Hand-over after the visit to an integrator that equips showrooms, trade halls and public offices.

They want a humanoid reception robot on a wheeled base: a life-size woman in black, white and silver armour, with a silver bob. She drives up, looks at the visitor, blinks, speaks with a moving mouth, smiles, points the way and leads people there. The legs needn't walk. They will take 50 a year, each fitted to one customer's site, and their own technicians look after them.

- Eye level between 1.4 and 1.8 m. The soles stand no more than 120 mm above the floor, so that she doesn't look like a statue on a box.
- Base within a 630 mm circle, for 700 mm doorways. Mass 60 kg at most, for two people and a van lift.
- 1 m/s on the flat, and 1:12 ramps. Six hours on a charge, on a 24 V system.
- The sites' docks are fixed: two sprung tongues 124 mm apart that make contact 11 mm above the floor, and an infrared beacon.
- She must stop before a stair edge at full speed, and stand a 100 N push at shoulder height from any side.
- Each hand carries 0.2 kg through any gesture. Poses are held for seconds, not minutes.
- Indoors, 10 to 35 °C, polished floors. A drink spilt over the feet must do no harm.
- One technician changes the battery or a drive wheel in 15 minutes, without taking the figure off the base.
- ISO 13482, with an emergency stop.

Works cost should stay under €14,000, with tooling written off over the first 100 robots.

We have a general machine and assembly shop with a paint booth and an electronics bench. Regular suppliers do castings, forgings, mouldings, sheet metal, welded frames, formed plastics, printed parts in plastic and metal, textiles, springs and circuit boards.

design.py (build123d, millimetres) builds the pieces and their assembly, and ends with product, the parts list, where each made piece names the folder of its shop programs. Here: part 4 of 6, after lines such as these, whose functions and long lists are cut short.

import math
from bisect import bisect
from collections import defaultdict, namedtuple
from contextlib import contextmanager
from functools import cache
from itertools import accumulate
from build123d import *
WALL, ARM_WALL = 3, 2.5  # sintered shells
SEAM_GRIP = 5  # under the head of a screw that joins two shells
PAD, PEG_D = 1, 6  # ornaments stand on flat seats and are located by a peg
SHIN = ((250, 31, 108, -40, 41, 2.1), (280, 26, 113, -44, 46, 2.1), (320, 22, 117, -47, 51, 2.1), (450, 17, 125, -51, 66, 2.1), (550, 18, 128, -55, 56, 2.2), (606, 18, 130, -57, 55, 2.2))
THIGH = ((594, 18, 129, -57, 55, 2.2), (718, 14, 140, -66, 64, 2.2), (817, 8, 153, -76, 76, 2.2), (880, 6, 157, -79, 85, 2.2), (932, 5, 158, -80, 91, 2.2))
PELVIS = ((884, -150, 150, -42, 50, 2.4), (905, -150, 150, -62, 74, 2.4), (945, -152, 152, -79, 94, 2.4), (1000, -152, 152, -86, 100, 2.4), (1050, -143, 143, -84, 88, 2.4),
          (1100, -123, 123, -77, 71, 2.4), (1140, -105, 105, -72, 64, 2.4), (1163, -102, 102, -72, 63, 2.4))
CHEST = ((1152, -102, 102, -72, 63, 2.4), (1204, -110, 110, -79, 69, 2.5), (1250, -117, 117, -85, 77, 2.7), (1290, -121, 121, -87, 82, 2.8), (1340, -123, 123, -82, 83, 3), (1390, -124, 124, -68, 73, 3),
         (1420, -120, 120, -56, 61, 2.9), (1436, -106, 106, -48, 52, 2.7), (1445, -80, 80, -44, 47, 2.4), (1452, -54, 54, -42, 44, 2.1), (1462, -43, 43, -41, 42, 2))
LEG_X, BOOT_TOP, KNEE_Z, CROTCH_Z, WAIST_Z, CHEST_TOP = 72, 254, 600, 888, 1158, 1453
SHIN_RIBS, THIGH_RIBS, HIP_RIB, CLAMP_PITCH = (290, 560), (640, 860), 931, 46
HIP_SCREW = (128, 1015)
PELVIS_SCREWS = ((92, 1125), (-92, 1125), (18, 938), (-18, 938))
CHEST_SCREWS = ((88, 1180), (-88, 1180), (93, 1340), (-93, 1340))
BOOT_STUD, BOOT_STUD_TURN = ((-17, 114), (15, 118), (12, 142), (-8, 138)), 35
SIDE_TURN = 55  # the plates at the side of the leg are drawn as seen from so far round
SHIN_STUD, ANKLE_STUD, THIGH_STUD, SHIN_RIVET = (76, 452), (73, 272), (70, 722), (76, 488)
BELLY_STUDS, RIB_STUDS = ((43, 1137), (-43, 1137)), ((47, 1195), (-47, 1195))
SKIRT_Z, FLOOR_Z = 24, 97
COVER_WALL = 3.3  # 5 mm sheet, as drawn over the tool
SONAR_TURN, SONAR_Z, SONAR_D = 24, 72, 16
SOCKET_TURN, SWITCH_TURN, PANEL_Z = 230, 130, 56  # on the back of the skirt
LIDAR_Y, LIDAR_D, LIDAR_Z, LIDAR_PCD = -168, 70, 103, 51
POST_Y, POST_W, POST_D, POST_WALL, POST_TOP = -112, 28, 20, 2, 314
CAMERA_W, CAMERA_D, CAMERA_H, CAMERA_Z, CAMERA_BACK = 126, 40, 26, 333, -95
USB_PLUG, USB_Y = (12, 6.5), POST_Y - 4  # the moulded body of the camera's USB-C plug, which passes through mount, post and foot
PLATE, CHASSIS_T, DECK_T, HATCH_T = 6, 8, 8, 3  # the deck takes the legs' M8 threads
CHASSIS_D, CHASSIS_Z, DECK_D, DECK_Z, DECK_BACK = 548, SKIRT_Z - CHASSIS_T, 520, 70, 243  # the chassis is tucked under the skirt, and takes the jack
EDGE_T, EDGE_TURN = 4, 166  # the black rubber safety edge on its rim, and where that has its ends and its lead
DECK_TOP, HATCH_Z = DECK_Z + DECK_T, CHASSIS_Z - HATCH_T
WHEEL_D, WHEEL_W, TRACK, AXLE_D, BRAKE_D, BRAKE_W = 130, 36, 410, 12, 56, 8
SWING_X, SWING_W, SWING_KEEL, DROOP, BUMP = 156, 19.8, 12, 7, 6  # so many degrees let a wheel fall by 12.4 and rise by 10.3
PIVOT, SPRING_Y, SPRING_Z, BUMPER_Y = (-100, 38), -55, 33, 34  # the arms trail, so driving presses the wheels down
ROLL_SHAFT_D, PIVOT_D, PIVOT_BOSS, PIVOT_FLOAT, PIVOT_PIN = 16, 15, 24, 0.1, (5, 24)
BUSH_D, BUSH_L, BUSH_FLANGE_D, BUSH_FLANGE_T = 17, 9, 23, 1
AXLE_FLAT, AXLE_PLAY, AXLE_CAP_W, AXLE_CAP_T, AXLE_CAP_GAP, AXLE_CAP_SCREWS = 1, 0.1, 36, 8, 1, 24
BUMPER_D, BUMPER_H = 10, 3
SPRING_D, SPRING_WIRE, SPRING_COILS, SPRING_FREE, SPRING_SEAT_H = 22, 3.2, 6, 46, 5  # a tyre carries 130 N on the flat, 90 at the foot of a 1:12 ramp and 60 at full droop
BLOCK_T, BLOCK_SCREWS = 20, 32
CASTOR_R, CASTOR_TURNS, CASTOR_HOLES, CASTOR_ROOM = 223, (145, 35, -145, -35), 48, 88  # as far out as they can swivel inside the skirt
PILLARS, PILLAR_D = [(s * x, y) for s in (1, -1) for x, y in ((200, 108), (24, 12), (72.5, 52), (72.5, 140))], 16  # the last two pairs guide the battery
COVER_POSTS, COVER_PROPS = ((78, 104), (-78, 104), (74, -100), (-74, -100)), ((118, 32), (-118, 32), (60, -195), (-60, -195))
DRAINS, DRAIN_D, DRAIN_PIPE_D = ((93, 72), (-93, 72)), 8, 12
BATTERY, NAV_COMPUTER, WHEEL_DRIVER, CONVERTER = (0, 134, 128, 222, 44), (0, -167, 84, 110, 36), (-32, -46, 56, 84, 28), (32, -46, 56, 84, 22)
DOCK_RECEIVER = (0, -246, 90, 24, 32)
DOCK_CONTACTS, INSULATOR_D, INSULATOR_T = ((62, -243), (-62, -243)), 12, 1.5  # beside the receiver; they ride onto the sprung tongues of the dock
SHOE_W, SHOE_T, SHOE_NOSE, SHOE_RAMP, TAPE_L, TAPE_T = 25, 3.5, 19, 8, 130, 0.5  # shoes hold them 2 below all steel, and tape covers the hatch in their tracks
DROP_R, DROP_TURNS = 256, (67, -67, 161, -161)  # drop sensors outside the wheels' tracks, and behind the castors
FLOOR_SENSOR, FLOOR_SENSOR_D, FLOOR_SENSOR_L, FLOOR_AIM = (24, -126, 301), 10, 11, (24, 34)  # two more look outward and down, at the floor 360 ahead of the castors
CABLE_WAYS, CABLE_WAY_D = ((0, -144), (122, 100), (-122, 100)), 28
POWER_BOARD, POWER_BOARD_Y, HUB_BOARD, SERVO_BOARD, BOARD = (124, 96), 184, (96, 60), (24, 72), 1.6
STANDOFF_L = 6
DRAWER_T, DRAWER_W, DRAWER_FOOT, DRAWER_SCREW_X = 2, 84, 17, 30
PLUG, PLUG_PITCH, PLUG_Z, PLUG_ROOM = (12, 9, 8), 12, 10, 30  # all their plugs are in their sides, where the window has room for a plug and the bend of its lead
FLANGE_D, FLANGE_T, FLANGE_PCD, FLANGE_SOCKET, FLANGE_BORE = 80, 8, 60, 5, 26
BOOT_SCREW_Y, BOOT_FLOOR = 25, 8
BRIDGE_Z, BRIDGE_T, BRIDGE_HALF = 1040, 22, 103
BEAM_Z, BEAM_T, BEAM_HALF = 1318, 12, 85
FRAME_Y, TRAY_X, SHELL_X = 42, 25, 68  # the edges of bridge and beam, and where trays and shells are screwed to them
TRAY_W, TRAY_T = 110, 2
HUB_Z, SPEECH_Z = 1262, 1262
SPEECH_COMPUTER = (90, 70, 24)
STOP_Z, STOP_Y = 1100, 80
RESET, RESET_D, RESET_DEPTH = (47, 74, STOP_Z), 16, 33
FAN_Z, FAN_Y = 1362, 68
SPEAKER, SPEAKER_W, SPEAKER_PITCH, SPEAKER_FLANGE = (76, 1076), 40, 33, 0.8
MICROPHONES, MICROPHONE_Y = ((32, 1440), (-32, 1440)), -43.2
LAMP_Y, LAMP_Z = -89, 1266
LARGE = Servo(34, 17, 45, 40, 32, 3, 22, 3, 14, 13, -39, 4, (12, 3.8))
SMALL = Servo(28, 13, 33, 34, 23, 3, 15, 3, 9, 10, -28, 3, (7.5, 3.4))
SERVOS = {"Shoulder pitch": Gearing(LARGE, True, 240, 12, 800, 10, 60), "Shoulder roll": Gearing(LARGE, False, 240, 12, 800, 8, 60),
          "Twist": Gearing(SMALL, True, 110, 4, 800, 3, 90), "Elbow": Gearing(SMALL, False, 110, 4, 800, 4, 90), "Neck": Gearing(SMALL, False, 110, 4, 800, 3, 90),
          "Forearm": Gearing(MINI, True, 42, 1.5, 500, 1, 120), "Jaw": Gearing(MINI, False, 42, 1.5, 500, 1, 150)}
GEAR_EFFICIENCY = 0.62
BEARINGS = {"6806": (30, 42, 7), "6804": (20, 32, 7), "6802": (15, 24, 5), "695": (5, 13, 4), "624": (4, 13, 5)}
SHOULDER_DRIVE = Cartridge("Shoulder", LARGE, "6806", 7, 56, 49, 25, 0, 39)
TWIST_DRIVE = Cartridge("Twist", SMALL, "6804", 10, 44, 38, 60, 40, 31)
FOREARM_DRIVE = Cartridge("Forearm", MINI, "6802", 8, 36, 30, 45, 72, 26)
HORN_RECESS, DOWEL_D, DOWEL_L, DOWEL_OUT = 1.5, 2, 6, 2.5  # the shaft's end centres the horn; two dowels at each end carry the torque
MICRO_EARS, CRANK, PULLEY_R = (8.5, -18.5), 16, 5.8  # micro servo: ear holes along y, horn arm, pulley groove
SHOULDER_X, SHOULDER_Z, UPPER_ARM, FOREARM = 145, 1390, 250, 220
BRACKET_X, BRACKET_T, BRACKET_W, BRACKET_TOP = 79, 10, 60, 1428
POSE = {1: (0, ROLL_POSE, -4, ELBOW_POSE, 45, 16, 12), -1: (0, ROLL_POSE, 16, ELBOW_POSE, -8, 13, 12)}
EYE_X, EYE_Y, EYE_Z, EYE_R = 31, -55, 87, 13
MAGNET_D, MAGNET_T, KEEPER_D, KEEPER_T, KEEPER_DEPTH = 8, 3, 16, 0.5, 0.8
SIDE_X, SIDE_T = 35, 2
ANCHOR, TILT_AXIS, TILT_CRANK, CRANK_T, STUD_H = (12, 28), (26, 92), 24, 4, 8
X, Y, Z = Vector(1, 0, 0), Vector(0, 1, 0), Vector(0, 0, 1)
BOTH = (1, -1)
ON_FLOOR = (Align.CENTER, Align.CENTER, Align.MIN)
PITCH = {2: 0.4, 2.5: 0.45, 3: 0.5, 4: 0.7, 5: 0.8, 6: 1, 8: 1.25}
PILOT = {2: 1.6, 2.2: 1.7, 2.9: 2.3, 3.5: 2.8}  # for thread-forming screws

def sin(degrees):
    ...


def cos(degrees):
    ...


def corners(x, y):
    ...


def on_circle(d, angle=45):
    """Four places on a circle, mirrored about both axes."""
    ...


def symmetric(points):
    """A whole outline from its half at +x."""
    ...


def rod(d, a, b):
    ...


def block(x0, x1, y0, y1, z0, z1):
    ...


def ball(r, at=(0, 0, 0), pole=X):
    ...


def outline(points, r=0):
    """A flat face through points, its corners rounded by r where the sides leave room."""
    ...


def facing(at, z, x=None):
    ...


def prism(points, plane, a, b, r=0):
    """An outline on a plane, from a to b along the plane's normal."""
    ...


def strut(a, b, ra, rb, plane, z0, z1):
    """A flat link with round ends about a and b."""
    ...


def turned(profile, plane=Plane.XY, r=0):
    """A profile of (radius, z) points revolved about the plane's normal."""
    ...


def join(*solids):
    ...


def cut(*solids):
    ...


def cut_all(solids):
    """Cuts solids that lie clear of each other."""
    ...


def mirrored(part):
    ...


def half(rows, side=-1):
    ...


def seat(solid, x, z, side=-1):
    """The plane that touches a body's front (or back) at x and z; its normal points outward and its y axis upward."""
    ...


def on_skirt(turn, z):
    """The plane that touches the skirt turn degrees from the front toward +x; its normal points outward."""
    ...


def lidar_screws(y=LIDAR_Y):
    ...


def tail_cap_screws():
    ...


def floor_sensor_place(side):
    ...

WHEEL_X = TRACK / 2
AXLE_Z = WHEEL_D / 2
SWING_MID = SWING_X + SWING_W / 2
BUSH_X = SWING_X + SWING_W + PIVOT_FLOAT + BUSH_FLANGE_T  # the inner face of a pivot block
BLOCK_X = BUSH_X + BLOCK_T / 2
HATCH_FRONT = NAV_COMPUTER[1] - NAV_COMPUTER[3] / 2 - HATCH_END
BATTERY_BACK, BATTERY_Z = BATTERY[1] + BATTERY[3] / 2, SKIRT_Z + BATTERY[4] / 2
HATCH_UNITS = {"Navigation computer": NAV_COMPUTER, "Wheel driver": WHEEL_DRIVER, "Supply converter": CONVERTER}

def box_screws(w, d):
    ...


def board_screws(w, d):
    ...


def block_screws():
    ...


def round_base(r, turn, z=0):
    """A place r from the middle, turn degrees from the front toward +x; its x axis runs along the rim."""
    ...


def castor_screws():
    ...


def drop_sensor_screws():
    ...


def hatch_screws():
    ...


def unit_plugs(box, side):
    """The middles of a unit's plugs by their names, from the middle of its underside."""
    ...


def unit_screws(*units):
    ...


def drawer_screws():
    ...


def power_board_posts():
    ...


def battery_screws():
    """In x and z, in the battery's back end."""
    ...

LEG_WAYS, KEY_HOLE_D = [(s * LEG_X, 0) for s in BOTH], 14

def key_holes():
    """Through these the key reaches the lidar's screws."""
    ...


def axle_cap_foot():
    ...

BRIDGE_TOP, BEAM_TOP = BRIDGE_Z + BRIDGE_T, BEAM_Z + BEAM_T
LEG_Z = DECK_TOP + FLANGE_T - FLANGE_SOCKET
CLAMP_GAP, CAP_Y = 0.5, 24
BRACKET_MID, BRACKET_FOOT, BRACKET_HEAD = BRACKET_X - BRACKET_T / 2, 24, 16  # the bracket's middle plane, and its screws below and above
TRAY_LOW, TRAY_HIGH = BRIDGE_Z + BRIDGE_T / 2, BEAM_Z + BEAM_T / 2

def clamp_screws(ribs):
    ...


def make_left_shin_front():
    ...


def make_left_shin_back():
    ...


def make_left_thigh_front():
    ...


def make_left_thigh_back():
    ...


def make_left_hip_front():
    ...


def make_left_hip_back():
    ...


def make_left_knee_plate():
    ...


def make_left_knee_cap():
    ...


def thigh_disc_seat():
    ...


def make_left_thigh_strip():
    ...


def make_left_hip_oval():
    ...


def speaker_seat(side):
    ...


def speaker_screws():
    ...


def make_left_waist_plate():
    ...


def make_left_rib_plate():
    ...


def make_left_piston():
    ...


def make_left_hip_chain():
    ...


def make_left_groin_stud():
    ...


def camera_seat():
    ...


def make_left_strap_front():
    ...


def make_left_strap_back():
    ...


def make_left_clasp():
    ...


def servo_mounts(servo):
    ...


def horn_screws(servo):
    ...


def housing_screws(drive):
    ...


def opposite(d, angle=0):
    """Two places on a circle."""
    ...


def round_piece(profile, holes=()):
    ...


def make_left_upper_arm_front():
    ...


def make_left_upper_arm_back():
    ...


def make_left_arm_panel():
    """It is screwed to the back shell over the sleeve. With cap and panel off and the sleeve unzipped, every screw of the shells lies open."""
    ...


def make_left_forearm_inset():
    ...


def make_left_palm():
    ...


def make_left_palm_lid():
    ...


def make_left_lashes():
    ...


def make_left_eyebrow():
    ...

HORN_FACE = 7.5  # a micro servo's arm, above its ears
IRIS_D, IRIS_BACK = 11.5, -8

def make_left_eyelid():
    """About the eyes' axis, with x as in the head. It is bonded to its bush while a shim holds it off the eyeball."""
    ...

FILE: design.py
def make_right_shin_front():
    return mirrored(make_left_shin_front())


def make_right_shin_back():
    return mirrored(make_left_shin_back())


def make_right_thigh_front():
    return mirrored(make_left_thigh_front())


def make_right_thigh_back():
    return mirrored(make_left_thigh_back())


def make_right_hip_front():
    return mirrored(make_left_hip_front())


def make_right_hip_back():
    return mirrored(make_left_hip_back())


def make_right_knee_plate():
    return mirrored(make_left_knee_plate())


def make_right_knee_cap():
    return mirrored(make_left_knee_cap())


def make_right_thigh_strip():
    return mirrored(make_left_thigh_strip())


def make_right_hip_oval():
    return mirrored(make_left_hip_oval())


def make_right_waist_plate():
    return mirrored(make_left_waist_plate())


def make_right_rib_plate():
    return mirrored(make_left_rib_plate())


def make_right_piston():
    return mirrored(make_left_piston())


def make_right_hip_chain():
    return mirrored(make_left_hip_chain())


def make_right_groin_stud():
    return mirrored(make_left_groin_stud())


def make_right_strap_front():
    return mirrored(make_left_strap_front())


def make_right_strap_back():
    return mirrored(make_left_strap_back())


def make_right_arm_panel():
    return mirrored(make_left_arm_panel())


def make_right_clasp():
    return mirrored(make_left_clasp())


def make_right_upper_arm_front():
    return mirrored(make_left_upper_arm_front())


def make_right_upper_arm_back():
    return mirrored(make_left_upper_arm_back())


def make_right_forearm_inset():
    return mirrored(make_left_forearm_inset())


def make_right_palm():
    return mirrored(make_left_palm())


def make_right_palm_lid():
    return mirrored(make_left_palm_lid())


def make_right_lashes():
    return mirrored(make_left_lashes())


def make_right_eyebrow():
    return mirrored(make_left_eyebrow())


def make_right_eyelid():
    return mirrored(make_left_eyelid())


# ---------------------------------------------------------------- bought parts, to their outside sizes

SOCKETS = {2: (3.8, 1.5), 2.5: (4.5, 2), 3: (5.5, 2.5), 4: (7, 3), 5: (8.5, 4), 6: (10, 5), 8: (13, 6)}  # ISO 4762: head, key
BUTTONS = {3: (5.7, 2), 4: (7.6, 2.5), 5: (9.5, 3), 6: (10.5, 4), 8: (14, 5)}  # ISO 7380


def screw(d, length, head, key, floor, start=0.0):
    """A shank with a head of that profile, and a hexagon socket down to floor."""
    tip = min(0.12 * d, 0.6)
    with BuildPart() as fastener:
        join(turned([(0, -length), (d / 2 - tip, -length), (d / 2, tip - length), (d / 2, start), *head]))
        with BuildSketch(Plane.XY.offset(floor)):
            RegularPolygon(key / 2, 6, major_radius=False)
        extrude(amount=10, mode=Mode.SUBTRACT)
    return fastener.part


def make_cap_screw(d, length):
    head, key = SOCKETS[d]
    return screw(d, length, [(head / 2, 0), (head / 2, 0.9 * d), (0.455 * head, d), (0, d)], key, 0.45 * d)


def make_button_screw(d, length):
    head, key = BUTTONS[d]
    return screw(d, length, [(head / 2, 0), (head / 2, 0.083 * d), (0.455 * head, 0.22 * d), (0.35 * head, 0.41 * d), (0.2 * head, 0.55 * d), (0, 0.55 * d)], 0.95 * key, 0.22 * d)


def make_countersunk_screw(d, length):
    return screw(d, length, [(1.12 * d, 0), (0, 0)], BUTTONS[d][1], -0.44 * d, -0.62 * d)


def make_tapping_screw(d, length):
    with BuildPart() as fastener:
        join(turned([(0, -length), (0.1 * d, -length), (d / 2, 0.8 * d - length), (d / 2, 0), (0.95 * d, 0), (0.95 * d, 0.48 * d), (0.62 * d, 0.83 * d), (0, 0.83 * d)]))
        cut(*(block(-x * d, x * d, -y * d, y * d, 0.4 * d, d) for x, y in ((0.45, 0.1), (0.1, 0.45))))
    return fastener.part


def make_shoulder_screw(d, length):
    """The shoulder runs from the head's face to z = -length."""
    thread, reach, head, high = SHOULDER_SCREWS[d]
    with BuildPart() as fastener:
        join(screw(thread, length + reach, [(d / 2, -length), (d / 2, 0), (head / 2, 0), (head / 2, high), (0, high)], d / 2, high / 2, -length))
    return fastener.part


SHOULDER_SCREWS = {3: (2, 3.8, 5, 2), 4: (3, 7, 7, 3), 5: (4, 8, 9, 4)}  # thread, its length, head diameter and height
NUTS = {3: (5.5, 2.4), 5: (8, 4.7), 16: (19, 3), 20: (24, 3)}


def make_nut(d):
    with BuildPart() as nut:
        with BuildSketch():
            RegularPolygon(NUTS[d][0] / 2, 6, major_radius=False)
            Circle(d / 2, mode=Mode.SUBTRACT)
        extrude(amount=NUTS[d][1])
    return nut.part


def make_pin(d, length):
    return round_piece([(0, 0), (0.4 * d, 0), (d / 2, 0.1 * d), (d / 2, length - 0.1 * d), (0.4 * d, length), (0, length)])


def ring(bore, d, length):
    return round_piece([(bore / 2, 0), (d / 2, 0), (d / 2, length), (bore / 2, length)])


def make_inner_ring(name):
    bore, d, w = BEARINGS[name]
    r = (bore + 0.32 * (d - bore)) / 2
    return round_piece([(bore / 2 + 0.3, 0), (r, 0), (r, w), (bore / 2 + 0.3, w), (bore / 2, w - 0.3), (bore / 2, 0.3)])


def make_outer_ring(name):
    bore, d, w = BEARINGS[name]
    r = (bore + 0.36 * (d - bore)) / 2
    return round_piece([(r, 0), (d / 2 - 0.3, 0), (d / 2, 0.3), (d / 2, w - 0.3), (d / 2 - 0.3, w), (r, w)])


def make_pivot_bush():
    """Its flange lies on z = 0."""
    bore, r, flange = PIVOT_D / 2, BUSH_D / 2 + 0.015, BUSH_FLANGE_D / 2
    return round_piece([(bore, BUSH_FLANGE_T - BUSH_L), (r - 0.3, BUSH_FLANGE_T - BUSH_L), (r, BUSH_FLANGE_T - BUSH_L + 0.6), (r, 0), (flange, 0), (flange, BUSH_FLANGE_T), (bore, BUSH_FLANGE_T)])


def make_hole_plug():
    r = KEY_HOLE_D / 2
    return round_piece([(0, -6), (r - 0.5, -6), (r + 0.02, -5), (r + 0.02, 0), (r + 2, 0), (r + 1.5, 1.5), (0, 1.5)])


def make_bumper():
    return round_piece([(0, -BUMPER_H), (BUMPER_D / 2, -BUMPER_H), (BUMPER_D / 2, 0), (0, 0)])


def make_safety_edge():
    """A strip that is laid round the rim; its ends meet at -y."""
    r = CHASSIS_D / 2
    with BuildPart() as edge:
        join(turned([(r + 0.05, 0), (r + EDGE_T, 0), (r + EDGE_T, CHASSIS_T), (r + 0.05, CHASSIS_T)]))
        fillet(edge.edges().filter_by(GeomType.CIRCLE).sort_by(SortBy.RADIUS)[-2:], 3)
        cut(block(-0.5, 0.5, 0, -CHASSIS_D, 0, CHASSIS_T))
    return edge.part


def make_hatch_tape():
    with BuildPart() as tape:
        Box(SHOE_W, TAPE_L, TAPE_T, align=(Align.CENTER, Align.MIN, Align.MAX))
    return tape.part


def make_magnet():
    with BuildPart() as magnet:
        Cylinder(MAGNET_D / 2, MAGNET_T, align=ON_FLOOR)
        chamfer(magnet.edges().filter_by(GeomType.CIRCLE), 0.2)
    return magnet.part


def make_clinch_standoff():
    return ring(3, 4.2, STANDOFF_L)


def bought_threads(spots, z, way, d, depth):
    return [{"male": False, "d": d, "pitch": PITCH.get(d, 1), "from": [x, y, z], "to": [x, y, z + way * depth]} for x, y in spots]


def tapped_body(solid, threads, *bores):
    with BuildPart() as unit:
        join(solid)
        cut(*(rod(t["d"], t["from"], t["to"]) for t in threads), *bores)
    return unit.part


def case_threads(servo, hollow):
    return [*bought_threads(servo_mounts(servo), 0, -1, servo.mount, 8), *bought_threads(servo_mounts(servo), -servo.t, 1, servo.mount, 8), *bought_threads([(0, 0)] * (not hollow), -servo.t, 1, 4, 9)]


def horn_threads(servo, hollow):
    return bought_threads(horn_screws(servo), servo.horn_h - HORN_RECESS * hollow, -1, servo.screw, 7)


def servo_sockets(servo, hollow):
    """Where the chain comes in and goes on: in a hollow servo's back, and in the long end of another."""
    step = servo.plug[1] + 3
    return [Plane((0, servo.mount_y + k * step, -servo.t), X, -Z) if hollow else Plane(((k - 0.5) * step, -servo.far, -servo.t / 2), Z, -Y) for k in (0, 1)]


def make_servo_case(servo, hollow):
    """A hollow one passes the cable along its axis; the other takes an idler screw there."""
    with BuildPart() as case:
        with BuildSketch() as plan:
            add(outline(symmetric([(servo.w / 2, -servo.far), (servo.w / 2, servo.near)])))
            fillet(plan.vertices().group_by(Axis.Y)[-1], servo.w / 2 - 0.2)
        extrude(amount=-servo.t)
        fillet(case.edges().filter_by(Axis.Z).group_by(Axis.Y)[0], servo.w / 8)
        with BuildSketch(*servo_sockets(servo, hollow)):  # keyed, and so deep that the plugs lie flush
            Rectangle(*servo.plug)
            Rectangle(1.2, servo.plug[1] + 1, align=(Align.MIN, Align.CENTER))
        extrude(amount=-5, mode=Mode.SUBTRACT)
    return tapped_body(case.part, case_threads(servo, hollow), rod(servo.horn - 2.6, (0, 0, -6.2), (0, 0, 0)), *[rod(servo.bore, (0, 0, -servo.t), (0, 0, 0))] * hollow)


def make_servo_horn(servo, hollow):
    """A hollow servo's horn has a recess for its shaft, and two dowels."""
    r, bore, floor = servo.horn / 2, servo.bore / 2 * hollow, servo.horn_h - HORN_RECESS
    with BuildPart() as horn:
        join(turned([(bore, -6), (r - 1.5, -6), (r - 1.5, 0.3), (r, 0.3), (r, servo.horn_h), (bore, servo.horn_h)]))
        for kind in (SHOULDER_DRIVE, TWIST_DRIVE, FOREARM_DRIVE):
            if hollow and kind.servo == servo:
                cut(rod(BEARINGS[kind.bearing][0] + 0.03, (0, 0, floor), (0, 0, servo.horn_h)))
                join(*(Pos(x, y, floor + DOWEL_OUT - DOWEL_L) * make_pin(DOWEL_D, DOWEL_L) for x, y in opposite(servo.pcd)))
    return tapped_body(horn.part, horn_threads(servo, hollow))


def make_micro_servo():
    with BuildPart() as case:
        join(block(-4, 4, -15, 5, -11, 3.2), rod(7.6, (0, 0, 3), (0, 0, 4)), block(-4, 4, MICRO_EARS[1] - 2.5, MICRO_EARS[0] + 2.5, 0, 1.2))
        cut_all([rod(4.2, (0, 0, 1), (0, 0, 4)), *(rod(2.3, (0, y, 0), (0, y, 2)) for y in MICRO_EARS)])
    return case.part


def make_servo_arm():
    with BuildPart() as arm:
        join(rod(4, (0, 0, 1.2), (0, 0, 5)), rod(6, (0, 0, 4.4), (0, 0, 6.2)), strut((0, 0), (0, -CRANK), 3.2, 2.6, Plane.XY, HORN_FACE - 2, HORN_FACE), rod(5, (0, -CRANK, 3.6), (0, -CRANK, 6.2)))
        cut(rod(PILOT[2], (0, -CRANK, 0), (0, -CRANK, 9)))
    return arm.part


PULLEY_Z = 6.4


def make_servo_pulley():
    rim, groove = PULLEY_R + 0.7, PULLEY_R - 0.3
    return round_piece([(0, 1.2), (2, 1.2), (2, 4.6), (rim, 4.6), (rim, 5.6), (groove, 5.6), (groove, 7.2), (rim, 7.2), (rim, 8.2), (0, 8.2)])


def make_ball_stud():
    with BuildPart() as stud:
        join(turned([(0, -4), (1.5, -4), (1.5, 0), (2.5, 0), (2.5, 1.5), (1.3, 3), (1.3, STUD_H - 2), (0, STUD_H - 2)]), ball(3.5, (0, 0, STUD_H), Z))
    return stud.part


PUSH_ROD = (Vector(ANCHOR[0] + STUD_H, ANCHOR[1], 0), Vector(SIDE_X + SMALL.horn_h - STUD_H, TILT_AXIS[0] + TILT_CRANK, TILT_AXIS[1]))


def make_push_rod():
    length = (PUSH_ROD[1] - PUSH_ROD[0]).length
    with BuildPart() as link:
        join(*(rod(10, (-1.5, 0, z), (1.5, 0, z)) for z in (0, length)), rod(2.8, (0, 0, 4), (0, 0, length - 4)))
        cut_all(ball(3.55, (0, 0, z)) for z in (0, length))
    return link.part


def box_threads(w, d):
    return bought_threads(box_screws(w, d), 0, 1, 4, 8)


def make_box(w, d, h, fins=False):
    """A cased unit with four tapped holes underneath."""
    with BuildPart() as case:
        with BuildSketch():
            RectangleRounded(w, d, 3)
        extrude(amount=h)
        if fins:
            cut_all(block(x - 2, x + 2, -d / 2 + 6, d / 2 - 6, h - 5, h) for x in range(8 - int(w / 2), int(w / 2) - 6, 8))
    return tapped_body(case.part, box_threads(w, d))


def make_hatch_unit(box):
    """With its plugs in their sockets."""
    with BuildPart() as case:
        join(make_box(*box[2:], fins=True))
        with Locations(*(at for s in BOTH for at in unit_plugs(box, s).values())):
            Box(*PLUG)
    return case.part


BATTERY_THREADS = bought_threads([(x, 0) for x, _ in battery_screws()], 0, 1, 4, 8)


def make_battery():
    """It stands on its back end, where its leads come out."""
    with BuildPart() as case:
        with BuildSketch():
            RectangleRounded(BATTERY[2], BATTERY[4], 3)
        extrude(amount=BATTERY[3])
        chamfer(case.faces().sort_by(Axis.Z)[-1].edges(), 2)
    return tapped_body(case.part, BATTERY_THREADS)


def make_floor_sensor():
    r = FLOOR_SENSOR_D / 2
    return round_piece([(0, -FLOOR_SENSOR_L), (r, -FLOOR_SENSOR_L), (r, 0), (r - 1, 0), (r - 1, -0.5), (0, -0.5)])


def make_drop_sensor():
    with BuildPart() as sensor:
        join(block(-12, 12, -6, 6, 0, 3), block(-5, 5, -5, 5, 3, 8))
        cut_all(rod(2.8, (s * 9, 0, 0), (s * 9, 0, 3)) for s in BOTH)
    return sensor.part


AXLE_END = WHEEL_X - SWING_X + 10


def make_hub_motor_axle():
    """Its stator lies inside the wheel, and its spring-applied brake beside it; the axle takes the leads, and has a flat whose ends lock it to the cap."""
    with BuildPart() as axle:
        join(turned([(3, -AXLE_END), (AXLE_D / 2, -AXLE_END), (AXLE_D / 2, SWING_X + SWING_W - WHEEL_X), (9, SWING_X + SWING_W - WHEEL_X), (9, -12), (40, -12), (40, 12), (0, 12), (0, 0), (3, 0)]))
        join(turned([(8, 1.5 - WHEEL_W / 2 - BRAKE_W), (BRAKE_D / 2, 1.5 - WHEEL_W / 2 - BRAKE_W), (BRAKE_D / 2, 1.5 - WHEEL_W / 2), (8, 1.5 - WHEEL_W / 2)]))
        cut(block(-8, 8, AXLE_FLAT - AXLE_D / 2, -8, SWING_X - 2 * AXLE_PLAY - WHEEL_X, SWING_X + SWING_W - WHEEL_X))
    return axle.part


def make_hub_motor_wheel():
    w, r = WHEEL_W / 2, WHEEL_D / 2
    with BuildPart() as wheel:
        join(turned([(9.1, 2 - w), (46, 2 - w), (48, -w), (r - 6, -w), (r, 6 - w), (r, w - 6), (r - 6, w), (48, w), (46, w - 2), (0, w - 2), (0, 12.2), (40.3, 12.2), (40.3, -12.2), (9.1, -12.2)]))
    return wheel.part


CASTOR_D, CASTOR_TRAIL = 50, 17
CASTOR_AXLE = (-CASTOR_TRAIL, 0, CASTOR_D / 2 - DECK_Z)


def make_castor_plate():
    with BuildPart() as plate:
        with BuildSketch():
            RectangleRounded(60, 60, 5)
            with GridLocations(CASTOR_HOLES, CASTOR_HOLES, 2, 2):
                Circle(3.1, mode=Mode.SUBTRACT)
        extrude(amount=-2)
        join(turned([(0, -2), (15, -2), (18, -5.6), (4, -5.6), (4, -12.2), (6, -12.2), (4, -14), (0, -14)]))
    return plate.part


def make_castor_fork():
    x, _, z = CASTOR_AXLE
    with BuildPart() as fork:
        join(prism([(-20, -10), (20, -10), (20, -16), (x + 8, z - 7), (x - 8, z - 7), (x - 8, z + 4)], Plane.XZ, -14.5, 14.5, 4))
        cut(block(-40, 40, -12.5, 12.5, -70, -12))
        join(turned([(0, -10), (20, -10), (18, -5.8), (0, -5.8)]), rod(6, (x, -18, z), (x, 18, z)))
        cut(rod(8.2, (0, 0, -13), (0, 0, 0)))
    return fork.part


def make_castor_wheel():
    r = CASTOR_D / 2
    return round_piece([(3.1, -12.3), (7, -12.3), (7, -6), (17, -6), (18, -10), (r - 3, -10), (r, -7), (r, 7), (r - 3, 10), (18, 10), (17, 6), (7, 6), (7, 12.3), (3.1, 12.3)])


LIDAR_THREADS = bought_threads(lidar_screws(0), 0, 1, 3, 8)


def make_lidar():
    r = LIDAR_D / 2
    return tapped_body(turned([(0, 0), (r, 0), (r, 23), (r - 2, 24), (r - 2, 34), (r, 35), (r - 1, 41), (r - 8, 43), (0, 44)], r=1.5), LIDAR_THREADS)


CAMERA_THREADS = bought_threads([(22.5, 0), (-22.5, 0)], 0, 1, 3, 6)


def camera_outline(inset):
    return symmetric([(CAMERA_W / 2 - inset, inset - CAMERA_H / 2), (CAMERA_W / 2 - inset, CAMERA_H / 2 - inset)])


def make_depth_camera():
    socket = block(-4.5, 4.5, -CAMERA_H / 2, 7 - CAMERA_H / 2, CAMERA_BACK - USB_Y - 1.7, CAMERA_BACK - USB_Y + 1.7)  # USB-C, underneath
    return tapped_body(prism(camera_outline(0), Plane.XY, 0, CAMERA_D - 2, 9), CAMERA_THREADS, socket)


def make_depth_camera_glass():
    with BuildPart() as glass:
        join(prism(camera_outline(0.5), Plane.XY, CAMERA_D - 2, CAMERA_D, 8.5))
        cut_all(rod(d, (x, 0, CAMERA_D - 0.8), (x, 0, CAMERA_D)) for x, d in ((-45, 10), (-14, 8), (14, 12), (45, 10)))
    return glass.part


def make_ultrasonic_sensor():
    with BuildPart() as sensor:
        with BuildSketch():
            SlotOverall(32, 20, rotation=90)
        extrude(amount=3)
        chamfer(sensor.faces().sort_by(Axis.Z)[-1].edges(), 1.2)
        cut(rod(12, (0, 0, 1.5), (0, 0, 3)))
        join(rod(SONAR_D, (0, 0, -14), (0, 0, 0)), rod(7, (0, 0, 1), (0, 0, 2.6)))
    return sensor.part


def make_charge_socket():
    return round_piece([(0, -16), (8, -16), (8, 0), (9.5, 0), (9.5, 2), (8, 2), (8, 9), (6.6, 9), (6.6, 0), (0, 0)])


def make_power_switch():
    with BuildPart() as switch:
        join(turned([(0, -18), (10, -18), (10, 0), (11.5, 0), (11, 2), (0, 2)]), prism([(-7, 2), (7, 2), (7, 5.5), (0, 3), (-7, 3)], Plane.YZ, -5, 5))
    return switch.part


def make_stop_button():
    return round_piece([(0, -14), (11, -14), (11, 0), (14.7, 0), (14.7, 11), (8, 11), (8, 20), (20, 24), (20, 34), (14, 38), (0, 39)])


def make_stop_button_nut():
    return ring(22, 29, 6)


def make_stop_contacts():
    with BuildPart() as contacts:
        join(block(-15, 15, -19, 19, -20, -14), block(-10, 10, -19, 19, -47, -20))
    return contacts.part


def make_reset_button():
    r = RESET_D / 2
    return round_piece([(0, -RESET_DEPTH), (r - 3, -RESET_DEPTH), (r - 3, -26), (r - 1, -26), (r - 1, -15), (r, -15), (r, 0), (r + 1, 0), (r + 0.5, 2), (r - 2, 2), (r - 2, 2.3), (0, 2.3)])


def make_fan():
    with BuildPart() as fan:
        with BuildSketch():
            RectangleRounded(40, 40, 3)
            Circle(19, mode=Mode.SUBTRACT)
            Circle(10)
            with PolarLocations(14.5, 7):
                Rectangle(11, 3, rotation=20)
            with GridLocations(32, 32, 2, 2):
                Circle(1.7, mode=Mode.SUBTRACT)
        extrude(amount=10)
    return fan.part


def make_speaker():
    """Its flange's back lies on z = 0; basket, magnet and most of the cone lie below, the gasket above."""
    with BuildPart() as speaker:
        with BuildSketch():
            RectangleRounded(SPEAKER_W, SPEAKER_W, 3.5)
            Circle(17, mode=Mode.SUBTRACT)
            with Locations(*speaker_screws()):
                Circle(1.6, mode=Mode.SUBTRACT)
        extrude(amount=SPEAKER_FLANGE)
        join(turned([(0, -18), (14, -18), (14, -16), (15, -16), (15, -10), (14, -10), (14, -8), (16.5, -8), (18, 0.4), (19.5, 0.4), (19.5, 2), (16.5, 2), (5.5, -4.3), (0, -2.3)]))
    return speaker.part


def make_microphone():
    return round_piece([(0, -5), (3, -5), (3, 0), (0, 0)])


def make_status_lamp():
    return round_piece([(0, -8), (2.45, -8), (2.45, 0), (0, 0)])


def make_chest_camera():
    return round_piece([(0, -11), (7, -11), (7, 0), (5, 1), (4, 0), (0, 1)])


def make_eye_camera():
    """Its front is the iris and the pupil."""
    with BuildPart() as camera:
        join(ball(EYE_R, pole=Y) & rod(IRIS_D, (0, IRIS_BACK, 0), (0, -15, 0)))
    return camera.part

# ---------------------------------------------------------------- assembly: the records
# Machine screws go in with medium threadlocker, and bearings with retaining compound

PLACES, BODIES, BENCHES = defaultdict(list), defaultdict(list), [[]]
JOINS, JOINTS, LOOPS, COUPLES, DRIVES, STOPS, SPRINGS, BENDS, LIMBS, SLINGS, TOOLS, CABLES = ([] for _ in range(12))
HERE, SIDE = Location(), {1: "Left", -1: "Right"}
FAR = 400  # far enough to be clear of the robot


class Link(namedtuple("Link", "name frame")):
    """A body of the robot, with a frame in which its pieces are placed."""

    def at(self, place, name=None):
        return Link(name or self.name, self.frame * place)

    def point(self, p):
        return list((self.frame * Pos(Vector(p))).position)

    def way(self, v):
        return list(Vector(self.point(v)) - self.frame.position)

    def add(self, piece, place=HERE):
        PLACES[piece].append(self.frame * place)
        BODIES[self.name].append(copy := f"{piece}-{len(PLACES[piece])}")
        return copy

    def step(self, copies, way=Z, travel=FAR, first=()):
        """The copies come in from way; first: their moves before that, from their place outward."""
        how = {"path": [self.way(v) for v in (*first, way * travel)]} if first else {"from": self.way(way), "travel": travel}
        BENCHES[-1].append({"put": list(copies), **(how if BENCHES[-1] else {})})

    def put(self, piece, *places, on=None, by="glue", **how):
        copies = [self.add(piece, place) for place in places or [HERE]]
        self.step(copies, **how)
        JOINS.extend([copy, on, by] for copy in copies if on)
        return copies if len(copies) > 1 else copies[0]

    def screws(self, kind, points, way, **how):
        """Screws whose heads bear at the points and face way."""
        return self.put(kind, *(facing(p, way) for p in points), **{"way": way, **how})

    @contextmanager
    def bench(self, name, **how):
        """What is put together aside, and then comes in as one."""
        BENCHES.append([])
        yield
        steps = BENCHES.pop()
        BENCHES[-1].append({"group": name, "steps": steps})
        self.step(["@" + name], **how)

    def hinge(self, name, at=(0, 0, 0), axis=Z, limits=None, pose=0, **more):
        """A body that turns on this one, and stands at pose within its limits; its frame has its origin at the hinge."""
        limits = {"range": [v - pose for v in limits]} if limits else {}
        JOINTS.append({"name": name, "type": "hinge", "on": self.name, "moves": name, "at": self.point(at), "axis": self.way(axis), **limits, **more})
        return self.at(Pos(Vector(at)) * Location((0, 0, 0), tuple(axis), pose), name)

    def loop(self, other, at, axis=X, **more):
        LOOPS.append({"between": [self.name, other.name], "at": self.point(at), "axis": self.way(axis), **more})

    def via(self, *points):
        """Points of a cable on this body."""
        return [(self.name, self.point(p)) for p in points]


def drive(link, by, rated, peak, speed, **more):
    """rated: the torque that it holds all day; peak: the torque at its current limit."""
    DRIVES.append({"joint": link.name, "by": by, "rated": rated, "peak": peak, "speed": speed, **more})


def rating(kind):
    g = SERVOS[kind]
    return round(g.motor * g.ratio * GEAR_EFFICIENCY / 1000, 1), g.peak, g.speed


def cable(d, *stretches, finish="black rubber"):
    spots = [spot for stretch in stretches for spot in stretch]
    legs = [Vector(b[1]) - Vector(a[1]) for a, b in zip(spots, spots[1:])]
    ways = [v.normalized() for v in (legs[0], *(a * a.length + b * b.length for a, b in zip(legs, legs[1:])), legs[-1])]
    CABLES.append({"d": d, "finish": finish, "through": [[body, point, list(way)] for (body, point), way in zip(spots, ways)]})


def copies(piece, shape):
    return [place * shape for place in PLACES[piece]]


def level(spots, z):
    return [(x, y, z) for x, y in spots]


def upright(spots, y):
    return [(x, y, z) for x, z in spots]


def sideways(spots, x):
    return [(x, y, z) for y, z in spots]


def plane_yz(x, y=0, z=0):
    return facing((x, y, z), X, Y)


def on_output(turner, place):
    """The driven body, with its frame at a place on the drive's axis, turned as that body stands."""
    axis, own = Plane(place).z_dir, Plane(turner.frame)
    return Link(turner.name, facing(place.position, axis, own.x_dir if abs(own.x_dir.dot(axis)) < 0.5 else own.y_dir))


def servo(kind, holder, turner, place, **how):
    """A servo's case on one body and its horn on the next, both at a place in the first one's frame."""
    parts = [holder.add(f"{kind} servo", place), on_output(turner, holder.frame * place).add(f"{kind} servo horn")]
    holder.step(parts, **how)
    return parts


def bearing(name, outer, inner, place, seat=None, by="press", **how):
    rings = [outer.add(f"Bearing {name} outer ring", place), Link(inner.name, outer.frame).add(f"Bearing {name} inner ring", place)]
    outer.step(rings, **how)
    JOINS.extend([[rings[0], seat, by]] * bool(seat))
    return rings


def dowels(link, spots, z, way, on):
    """Pressed into the face at z, from which they stand out toward way."""
    link.put(f"Dowel pin {DOWEL_D}x{DOWEL_L}", *(facing(Vector(p) + way * (DOWEL_OUT - DOWEL_L), way) for p in level(spots, z)), way=way, travel=60, on=on, by="press")


def cartridge(link, turner, kind):
    """A drive's housing, bearings and shaft, put together under the press. Both links' frames lie on the housing's foot."""
    width = BEARINGS[kind.bearing][2]
    with link.bench(f"{turner.name} bearings"):
        housing = link.put(f"{kind.name} housing")
        far = bearing(kind.bearing, link, turner, Pos(0, 0, width + kind.gap), way=-Z, travel=60)
        link.put(f"{kind.name} spacer", Pos(0, 0, width), way=-Z, travel=60)
        turner.put(f"{kind.name} inner spacer", Pos(0, 0, width), way=-Z, travel=60)
        near = bearing(kind.bearing, link, turner, HERE, way=-Z, travel=60)
        shaft = turner.put(f"{kind.name} shaft")
        dowels(turner, opposite(kind.servo.pcd), kind.shaft, Z, shaft)
        dowels(link, opposite(kind.pcd, kind.dowel_angle), 0, -Z, housing)
    JOINS.extend([rings[1], shaft, "press"] for rings in (far, near))


# ---------------------------------------------------------------- assembly: base

def fit_hatch(base):
    """Its units are plugged while it hangs 50 below its place, and go up through the window with their leads on."""
    with base.bench("hatch", way=-Z):
        hatch = base.put("Board hatch", Pos(0, 0, HATCH_Z))
        base.put("Hatch tape", *(Pos(x, HATCH_FRONT, HATCH_Z) for x, _ in DOCK_CONTACTS), way=-Z, on=hatch)
        for piece, (x, y, *_) in HATCH_UNITS.items():
            base.put(piece, Pos(x, y, CHASSIS_Z))
        base.screws("Countersunk screw M4x8", level(unit_screws(*HATCH_UNITS.values()), HATCH_Z), -Z)
    base.screws("Countersunk screw M4x8", level(hatch_screws(), HATCH_Z), -Z)


def fit_drawer(base):
    """With the tail cap off the battery's plug is in reach, and with the drawer pulled out every fuse."""
    web = BATTERY_BACK + DRAWER_T
    with base.bench("drawer", way=Y):
        drawer, posts = base.put("Battery drawer"), power_board_posts()
        base.put("Clinch standoff", *(Pos(p) for p in level(posts, DECK_TOP)), way=-Z, on=drawer, by="press")
        base.put("Power board", Pos(0, POWER_BOARD_Y, DECK_TOP + STANDOFF_L))
        base.screws("Cap screw M3x6", level(posts, DECK_TOP + STANDOFF_L + BOARD), Z)
        base.put("Drawer bush", facing((0, web, BATTERY_Z), Y), way=Y, on=drawer)
        base.put("Battery", facing((0, BATTERY_BACK, BATTERY_Z), -Y, X), way=-Y)
        base.screws("Button screw M4x8", upright(battery_screws(), web), Y)
    base.screws("Button screw M4x8", level(drawer_screws(), SKIRT_Z + DRAWER_T), Z)
    base.put("Tail cap", way=Y)
    base.screws("Cap screw M4x12", [Vector(p) + Y * SEAM_GRIP for p in tail_cap_screws()], Y)


def spring_seats(link, z, way):
    spots = [(s * SWING_MID, SPRING_Y, z) for s in BOTH]
    link.put("Spring seat", *(facing(p, way) for p in spots), way=way)
    link.screws("Button screw M5x12", [Vector(p) + way * SPRING_SEAT_H for p in spots], way)


def suspension(base):
    """Gives the body of the two swing arms, and their copies. The wheels droop only where the floor falls away."""
    swing, arms = Link(base.hinge("swing arms", (0, *PIVOT), X, (-DROOP, BUMP)).name, HERE), []
    with base.bench("suspension"):
        shaft = swing.put("Anti roll shaft", plane_yz(0, *PIVOT))
        for s in BOTH:
            arms.append(swing.put("Swing arm", plane_yz(s * SWING_MID - SWING_W / 2), way=X * s))
            pin = swing.put("Spring pin 5x24", Pos(s * SWING_MID, PIVOT[0], PIVOT[1] - PIVOT_PIN[1] / 2), on=arms[-1], by="press")
            JOINS.append([pin, shaft, "press"])
            with base.bench(f"{SIDE[s].lower()} pivot block", way=X * s):
                pivot = base.put("Pivot block", plane_yz(s * BLOCK_X - BLOCK_T / 2, *PIVOT))
                base.put("Pivot bush", facing((s * BUSH_X, *PIVOT), -X * s), way=-X * s, on=pivot, by="press")
        spring_seats(swing, SPRING_Z, Z)
    for x in (SWING_MID, -SWING_MID):
        SPRINGS.append({"copy": base.put("Wheel spring", Pos(x, SPRING_Y, SPRING_Z)), "from": [swing.name, [x, SPRING_Y, SPRING_Z]], "to": [base.name, [x, SPRING_Y, DECK_Z]]})
    return swing, arms


def drive_wheel(swing, s):
    """It goes in from below, and comes out of the finished robot so, once its lead is off the wheel driver."""
    wheel = swing.hinge(f"{SIDE[s].lower()} wheel", (s * WHEEL_X, 0, AXLE_Z), X)
    motor = [swing.add("Hub motor axle", facing((s * WHEEL_X, 0, AXLE_Z), X * s, Y * s)), wheel.add("Hub motor wheel", facing((0, 0, 0), X * s, Y * s))]
    swing.step(motor, -Z)
    swing.put("Axle cap", plane_yz(s * SWING_MID - SWING_W / 2), way=-Z)
    swing.screws("Cap screw M5x20", [(s * SWING_MID, t * AXLE_CAP_SCREWS / 2, axle_cap_foot()) for t in BOTH], -Z)
    drive(wheel, motor, 5, 10, 990, brake=True)


def castor(base, k, turn):
    mount = base.at(round_base(CASTOR_R, turn, DECK_Z))
    fork = mount.at(Rot(0, 0, -90 - turn)).hinge(f"castor {k} swivel")
    wheel = fork.hinge(f"castor {k} wheel", CASTOR_AXLE, Y)
    base.step([mount.add("Castor plate"), fork.add("Castor fork"), wheel.add("Castor wheel", Rot(90, 0, 0))], -Z)


def build_chassis(base):
    chassis = base.put("Chassis plate", Pos(0, 0, CHASSIS_Z))
    base.put("Safety edge", round_base(0, EDGE_TURN, CHASSIS_Z), on=chassis)
    bumpers = [(s * SWING_MID, BUMPER_Y) for s in BOTH]
    low = base.put("Bumper", *(facing(p, -Z) for p in level(bumpers, SKIRT_Z)), on=chassis)
    base.put("Dock receiver", Pos(*DOCK_RECEIVER[:2], SKIRT_Z))
    base.screws("Button screw M4x14", level(unit_screws(DOCK_RECEIVER), CHASSIS_Z), -Z)
    base.put("Contact shoe", *(Pos(p) for p in level(DOCK_CONTACTS, CHASSIS_Z)), way=-Z)
    base.put("Dock contact", *(facing(p, -Z) for p in level(DOCK_CONTACTS, CHASSIS_Z - SHOE_T)), way=-Z)
    base.put("Contact insulator", *(Pos(p) for p in level(DOCK_CONTACTS, SKIRT_Z)))
    base.put("Nut M5", *(Pos(p) for p in level(DOCK_CONTACTS, SKIRT_Z + INSULATOR_T)))
    base.put("Drop sensor", *(round_base(DROP_R, turn, SKIRT_Z) for turn in DROP_TURNS))
    base.screws("Cap screw M2.5x8", level(drop_sensor_screws(), SKIRT_Z + 3), Z)
    swing, arms = suspension(base)
    base.put("Pillar", *(Pos(x, y, SKIRT_Z) for x, y in PILLARS))
    base.screws("Button screw M6x16", level([*PILLARS, *block_screws()], CHASSIS_Z), -Z)
    with base.bench("deck"):
        deck = base.put("Deck", Pos(0, 0, DECK_Z))
        high = base.put("Bumper", *(Pos(p) for p in level(bumpers, DECK_Z)), way=-Z, on=deck)
        spring_seats(base, DECK_Z, -Z)
        base.put("Cable bush", *(Pos(p) * Rot(0, 180, 0) for p in level(LEG_WAYS, DECK_Z)), way=-Z, on=deck)
        base.put("Cable bush", *(Pos(p) * Rot(0, 0, 180 * (p[1] > 0)) for p in level(CABLE_WAYS, DECK_TOP)), on=deck)
        base.put("Hole plug", *(Pos(p) for p in level(key_holes(), DECK_TOP)), on=deck, by="press")
        for k, turn in enumerate(CASTOR_TURNS, 1):
            castor(base, k, turn)
        base.screws("Button screw M6x10", level(castor_screws(), DECK_Z - 2), -Z)
        base.put("Cover post", *(Pos(x, y, DECK_TOP) for x, y in (*COVER_POSTS, *COVER_PROPS)))
        base.screws("Button screw M4x14", level([*COVER_POSTS, *COVER_PROPS], DECK_Z), -Z)
        base.put("Post foot", Pos(0, POST_Y, DECK_TOP))
        base.put("Camera post", Pos(0, POST_Y, DECK_TOP + PLATE))
        for s in BOTH:
            base.screws("Button screw M4x8", [(s * POST_W / 2, POST_Y, DECK_TOP + 2 * PLATE)], X * s)
        base.screws("Button screw M5x12", [(s * 23, POST_Y, DECK_TOP + PLATE) for s in BOTH], Z)
    base.screws("Button screw M6x16", level([*PILLARS, *block_screws()], DECK_TOP), Z)
    STOPS.extend({"joint": swing.name, "at": end, "between": [arm, pads[k]]} for k, arm in enumerate(arms) for end, pads in ((-DROOP, low), (BUMP, high)))
    return swing


def build_cover(base):
    with base.bench("cover", travel=1200):
        cover = base.put("Base cover")
        base.put("Dock window", way=-Y, on=cover)
        base.put("Drain pipe", *(Pos(p) for p in level(DRAINS, FLOOR_Z - COVER_WALL)), way=-Z, on=cover)
        for piece, nut, turn, z in (*(("Ultrasonic sensor", "Sensor nut", s * SONAR_TURN, SONAR_Z) for s in BOTH), ("Power switch", "Switch nut", SWITCH_TURN, PANEL_Z),
                                    ("Charge socket", "Socket nut", SOCKET_TURN, PANEL_Z)):
            panel = base.at(on_skirt(turn, z).location)
            panel.put(piece)
            panel.put(nut, facing((0, 0, -COVER_WALL - 0.3), -Z), way=-Z, travel=25)
        base.put("Lidar plinth")
        base.put("Lidar", Pos(0, LIDAR_Y, LIDAR_Z))
        base.screws("Button screw M3x16", level(lidar_screws(), FLOOR_Z - COVER_WALL), -Z)
    base.screws("Button screw M4x10", level(COVER_POSTS, FLOOR_Z), Z)
    fit_drawer(base)


def depth_camera(base):
    with base.bench("depth camera", first=[Z * 30], way=-Y):
        mount = base.put("Camera mount")
        for s in BOTH:
            base.at(floor_sensor_place(s)).put("Floor sensor", on=mount)
        lens = facing((0, CAMERA_BACK, CAMERA_Z), -Y, X)
        base.step([base.add("Depth camera", lens), base.add("Depth camera glass", lens)], -Y)
        base.screws("Button screw M3x8", [(s * 22.5, CAMERA_BACK + 4, CAMERA_Z) for s in BOTH], Y)
    base.screws("Tapping screw 2.9x9.5", [(0, POST_Y + POST_D / 2, POST_TOP - 10)], Y)


# ---------------------------------------------------------------- assembly: frame and covers

def board_tray(base, s):
    """The front tray carries the speech computer, the rear one the hub board."""
    inside, outside = s * FRAME_Y, s * (FRAME_Y + TRAY_T)
    with base.bench("rear tray" if s > 0 else "front tray", way=Y * s):
        tray = base.put("Rear tray" if s > 0 else "Front tray", facing((0, max(inside, outside), 0), -Y, X))
        if s > 0:
            posts = [(x, HUB_Z + z) for x, z in board_screws(*HUB_BOARD)]
            base.put("Clinch standoff", *(facing(p, Y) for p in upright(posts, inside)), way=-Y, on=tray, by="press")
            base.put("Hub board", facing((0, inside + STANDOFF_L, HUB_Z), Y, -X), way=Y)
            base.screws("Cap screw M3x6", upright(posts, inside + STANDOFF_L + BOARD), Y)
        else:
            base.put("Speech computer", facing((0, inside, SPEECH_Z), Y, -X), way=Y)
            base.screws("Button screw M4x8", [(x, outside, SPEECH_Z + z) for x, z in box_screws(*SPEECH_COMPUTER[:2])], -Y)
    base.screws("Button screw M4x10", [(t * TRAY_X, outside, z) for t in BOTH for z in (TRAY_LOW, TRAY_HIGH)], Y * s)


def build_legs(base):
    tubes = {}
    for s in BOTH:
        with base.bench(f"{SIDE[s].lower()} leg tube"):
            flange = base.put("Tube flange", Pos(s * LEG_X, 0, DECK_TOP))
            tubes[s] = base.put("Leg tube", Pos(s * LEG_X, 0, LEG_Z), on=flange, by="weld")
        base.screws("Button screw M8x16", [(s * LEG_X + x, y, DECK_TOP + FLANGE_T) for x, y in on_circle(FLANGE_PCD)], Z, travel=1200)
    build_cover(base)
    for s in BOTH:
        with base.bench(f"{SIDE[s].lower()} boot", travel=1200):
            boot = base.put(f"{SIDE[s]} boot")
            for way, where in ((1, "outer"), (-1, "inner")):
                base.put(f"{SIDE[s]} {where} boot stud", way=Vector(s * way * sin(BOOT_STUD_TURN), -cos(BOOT_STUD_TURN), 0), on=boot)
        base.screws("Cap screw M4x25", [(s * LEG_X, t * BOOT_SCREW_Y, FLOOR_Z + BOOT_FLOOR) for t in BOTH], Z, travel=1200)
    return tubes


def flange_screws(base, kind, z, way):
    for t in BOTH:
        base.put(kind, *(facing((x, y, z), way) for x, y in on_circle(FLANGE_PCD) if y * t > 0), first=[way * 30], way=Y * t)


def build_frame(base, tubes):
    bridge = base.put("Pelvis bridge", Pos(0, 0, BRIDGE_Z), way=Y)
    for s in BOTH:
        base.put("Clamp cap", Pos(s * LEG_X, 0, BRIDGE_Z), way=-Y, on=tubes[s], by="clamp")
        base.screws("Cap screw M6x35", [(s * x, -CAP_Y, z) for x, z in clamp_screws([TRAY_LOW])], -Y)
        JOINS.append([bridge, tubes[s], "clamp"])
        base.put("Cable bush", Pos(s * LEG_X, 0, BRIDGE_TOP) * Rot(0, 0, -90 * s), on=tubes[s])
    with base.bench("spine"):
        flange = base.put("Tube flange", Pos(0, 0, BRIDGE_TOP))
        spine = base.put("Spine tube", Pos(0, 0, BRIDGE_TOP + FLANGE_T - FLANGE_SOCKET), on=flange, by="weld")
        base.put("Tube flange", Pos(0, 0, BEAM_Z) * Rot(180, 0, 0), on=spine, by="weld")
    flange_screws(base, "Cap screw M8x25", BRIDGE_TOP + FLANGE_T, Z)
    base.put("Shoulder beam", Pos(0, 0, BEAM_Z))
    flange_screws(base, "Cap screw M8x20", BEAM_Z - FLANGE_T, -Z)


def ornament(base, piece, plane, s, on):
    """On its seat on a left or symmetric shell, or on the mirrored one."""
    origin, normal = (Vector(s * v.X, v.Y, v.Z) for v in (plane.offset(PAD).origin, plane.z_dir))
    base.put(piece, facing(origin, normal, Z.cross(normal)), way=normal, on=on)


def close_shells(base, spots, s=1):
    base.screws("Tapping screw 3.5x16", [(s * x, SEAM_GRIP, z) for x, z in spots], Y)


def leg_covers(base, s, tube):
    side, aside = SIDE[s], Vector(s * sin(SIDE_TURN), -cos(SIDE_TURN), 0)
    for part, screws in (("shin", clamp_screws(SHIN_RIBS)), ("thigh", clamp_screws(THIGH_RIBS)), ("hip", [*clamp_screws([HIP_RIB]), HIP_SCREW])):
        with base.bench(f"{side.lower()} {part} front", way=-Y):
            front = base.put(f"{side} {part} front")
            if part == "shin":
                base.put(f"{side} knee plate", way=-Y, on=front)
                for at in (SHIN_STUD, ANKLE_STUD):
                    ornament(base, "Drop stud", seat(half(SHIN), *at), s, front)
            elif part == "thigh":
                base.put(f"{side} knee cap", way=-Y, on=front)
                ornament(base, "Thigh disc", thigh_disc_seat(), s, base.put(f"{side} thigh strip", way=aside, on=front))
                ornament(base, "Drop stud", seat(half(THIGH), *THIGH_STUD), s, front)
            else:
                base.put(f"{side} hip oval", way=aside, on=front)
        base.put(f"{side} {part} back", way=Y, on=tube, by="clamp")
        JOINS.append([front, tube, "clamp"])
        close_shells(base, screws, s)


def pelvis_covers(base):
    with base.bench("pelvis back", way=Y):
        base.put("Pelvis back")
        stop = base.at(facing((0, STOP_Y, STOP_Z), Y, -X))
        stop.put("Stop button")
        stop.put("Stop button nut", facing((0, 0, -WALL), -Z), way=-Z)
        stop.put("Stop contacts", way=-Z)
        reset = base.at(facing(RESET, Y))
        reset.put("Reset button")
        reset.put("Reset button nut", facing((0, 0, -WALL), -Z), way=-Z)
    base.screws("Cap screw M4x12", [(s * SHELL_X, FRAME_Y + SEAM_GRIP, TRAY_LOW) for s in BOTH], Y)
    with base.bench("pelvis front", way=-Y):
        front = base.put("Pelvis front")
        for s in BOTH:
            speaker = base.at(speaker_seat(s).location)
            speaker.put("Speaker", way=-Z, travel=30)
            speaker.screws("Tapping screw 2.9x6.5", level(speaker_screws(), 0), -Z, travel=30)
        for piece in ("Pelvis plate", "Crotch guard", "Navel plate", "Belly plate", *(f"{SIDE[s]} {part}" for s in BOTH for part in ("waist plate", "piston", "hip chain", "groin stud"))):
            base.put(piece, way=-Y, on=front)
        for at in BELLY_STUDS:
            ornament(base, "Round stud", seat(half(PELVIS), *at), 1, front)
    close_shells(base, PELVIS_SCREWS)


def chest_covers(base):
    with base.bench("chest back", way=Y):
        back = base.put("Chest back")
        for piece in ("Yoke back", "Left strap back", "Right strap back"):
            base.put(piece, way=(Y + Z).normalized(), on=back)
        base.put("Fan", facing((0, FAN_Y, FAN_Z), -Y, X), way=-Y)
        base.screws("Tapping screw 2.9x16", [(x, FAN_Y - 10, FAN_Z + z) for x, z in corners(16, 16)], -Y)
    base.screws("Cap screw M4x12", [(s * SHELL_X, FRAME_Y + SEAM_GRIP, TRAY_HIGH) for s in BOTH], Y)
    with base.bench("chest front", way=-Y):
        front = base.put("Chest front")
        base.put("Microphone", *(facing((x, MICROPHONE_Y, z), -Y) for x, z in MICROPHONES), way=-Y, on=front)
        base.put("Status lamp", facing((0, LAMP_Y, LAMP_Z), -Y), way=-Y, on=front)
        yoke = base.put("Yoke front", way=-Y, on=front)
        for piece in ("Zip pull", "Left clasp", "Right clasp"):
            base.put(piece, way=-Y, on=yoke)
        plate = base.put("Breastplate", way=-Y, on=front)
        base.put("Chest camera", camera_seat().offset(1).location, way=-Y, on=plate)
        base.put("Chevron", way=-Y, on=plate)
        for piece in ("Belt", "Left rib plate", "Right rib plate", "Left strap front", "Right strap front"):
            base.put(piece, way=-Y, on=front)
        for at in RIB_STUDS:
            ornament(base, "Round stud", seat(half(CHEST), *at), 1, front)
    close_shells(base, CHEST_SCREWS)
    return yoke

# ---------------------------------------------------------------- assembly: arms
# Both arms are built of the same mechanism; only the palms and the upper arms' and forearms' covers are handed.

def shoulder_drive(base, s):
    """The pitch servo, its bracket and its bearings stand on the beam. Gives the body that they turn."""
    pitch = base.hinge(f"{SIDE[s].lower()} shoulder pitch", (s * SHOULDER_X, 0, SHOULDER_Z), -X, (-20, 100), POSE[s][0])
    face = base.at(facing((s * BRACKET_X, 0, SHOULDER_Z), X * s, Y * s))
    with base.bench(f"{pitch.name} drive"):
        face.put("Shoulder bracket", Rot(0, 180, 0))
        cartridge(face, Link(pitch.name, face.frame), SHOULDER_DRIVE)
        face.screws("Cap screw M3x16", level(housing_screws(SHOULDER_DRIVE), -BRACKET_T), -Z)
        drive(pitch, servo("Shoulder pitch", face, pitch, Pos(0, 0, -LARGE.horn_h), way=-Z), *rating("Shoulder pitch"))
        face.screws("Cap screw M4x10", level(servo_mounts(LARGE), 0), Z)
    base.screws("Cap screw M5x20", [(s * BRACKET_MID, t * BRACKET_FOOT, BEAM_Z) for t in BOTH], -Z, travel=40)
    return pitch


def twist_drive(plate, pieces, turner, kind, t, screw):
    """plate's frame lies on the outside of a web of thickness t, which the pieces make up; the bearings lie on the outside.
    The servo lies on the inside: its horn is centred on the shaft before its case is screwed tight."""
    out = plate.at(Rot(0, 180, 0))
    cartridge(out, on_output(turner, out.frame), kind)
    webs = [plate.put(piece) for piece in pieces]
    plate.screws("Countersunk screw M3x10", level(housing_screws(kind), t), Z)
    drive(turner, servo(kind.name, out, turner, Pos(0, 0, -t), way=-Z), *rating(kind.name))
    out.screws(screw, level(servo_mounts(kind.servo), 0), Z)
    return webs


def idler(fork, inner, b, t, cheek):
    """The bearing in a fork's leg at -x, and the shoulder screw that goes through it into the servo's back. fork's frame lies on the joint."""
    bearing("695", fork, inner, facing((-b.inner / 2, 0, 0), -X), cheek, way=-X)
    Link(inner.name, fork.frame).screws("Shoulder screw 5x8", [(-t / 2 - 8, 0, 0)], -X)
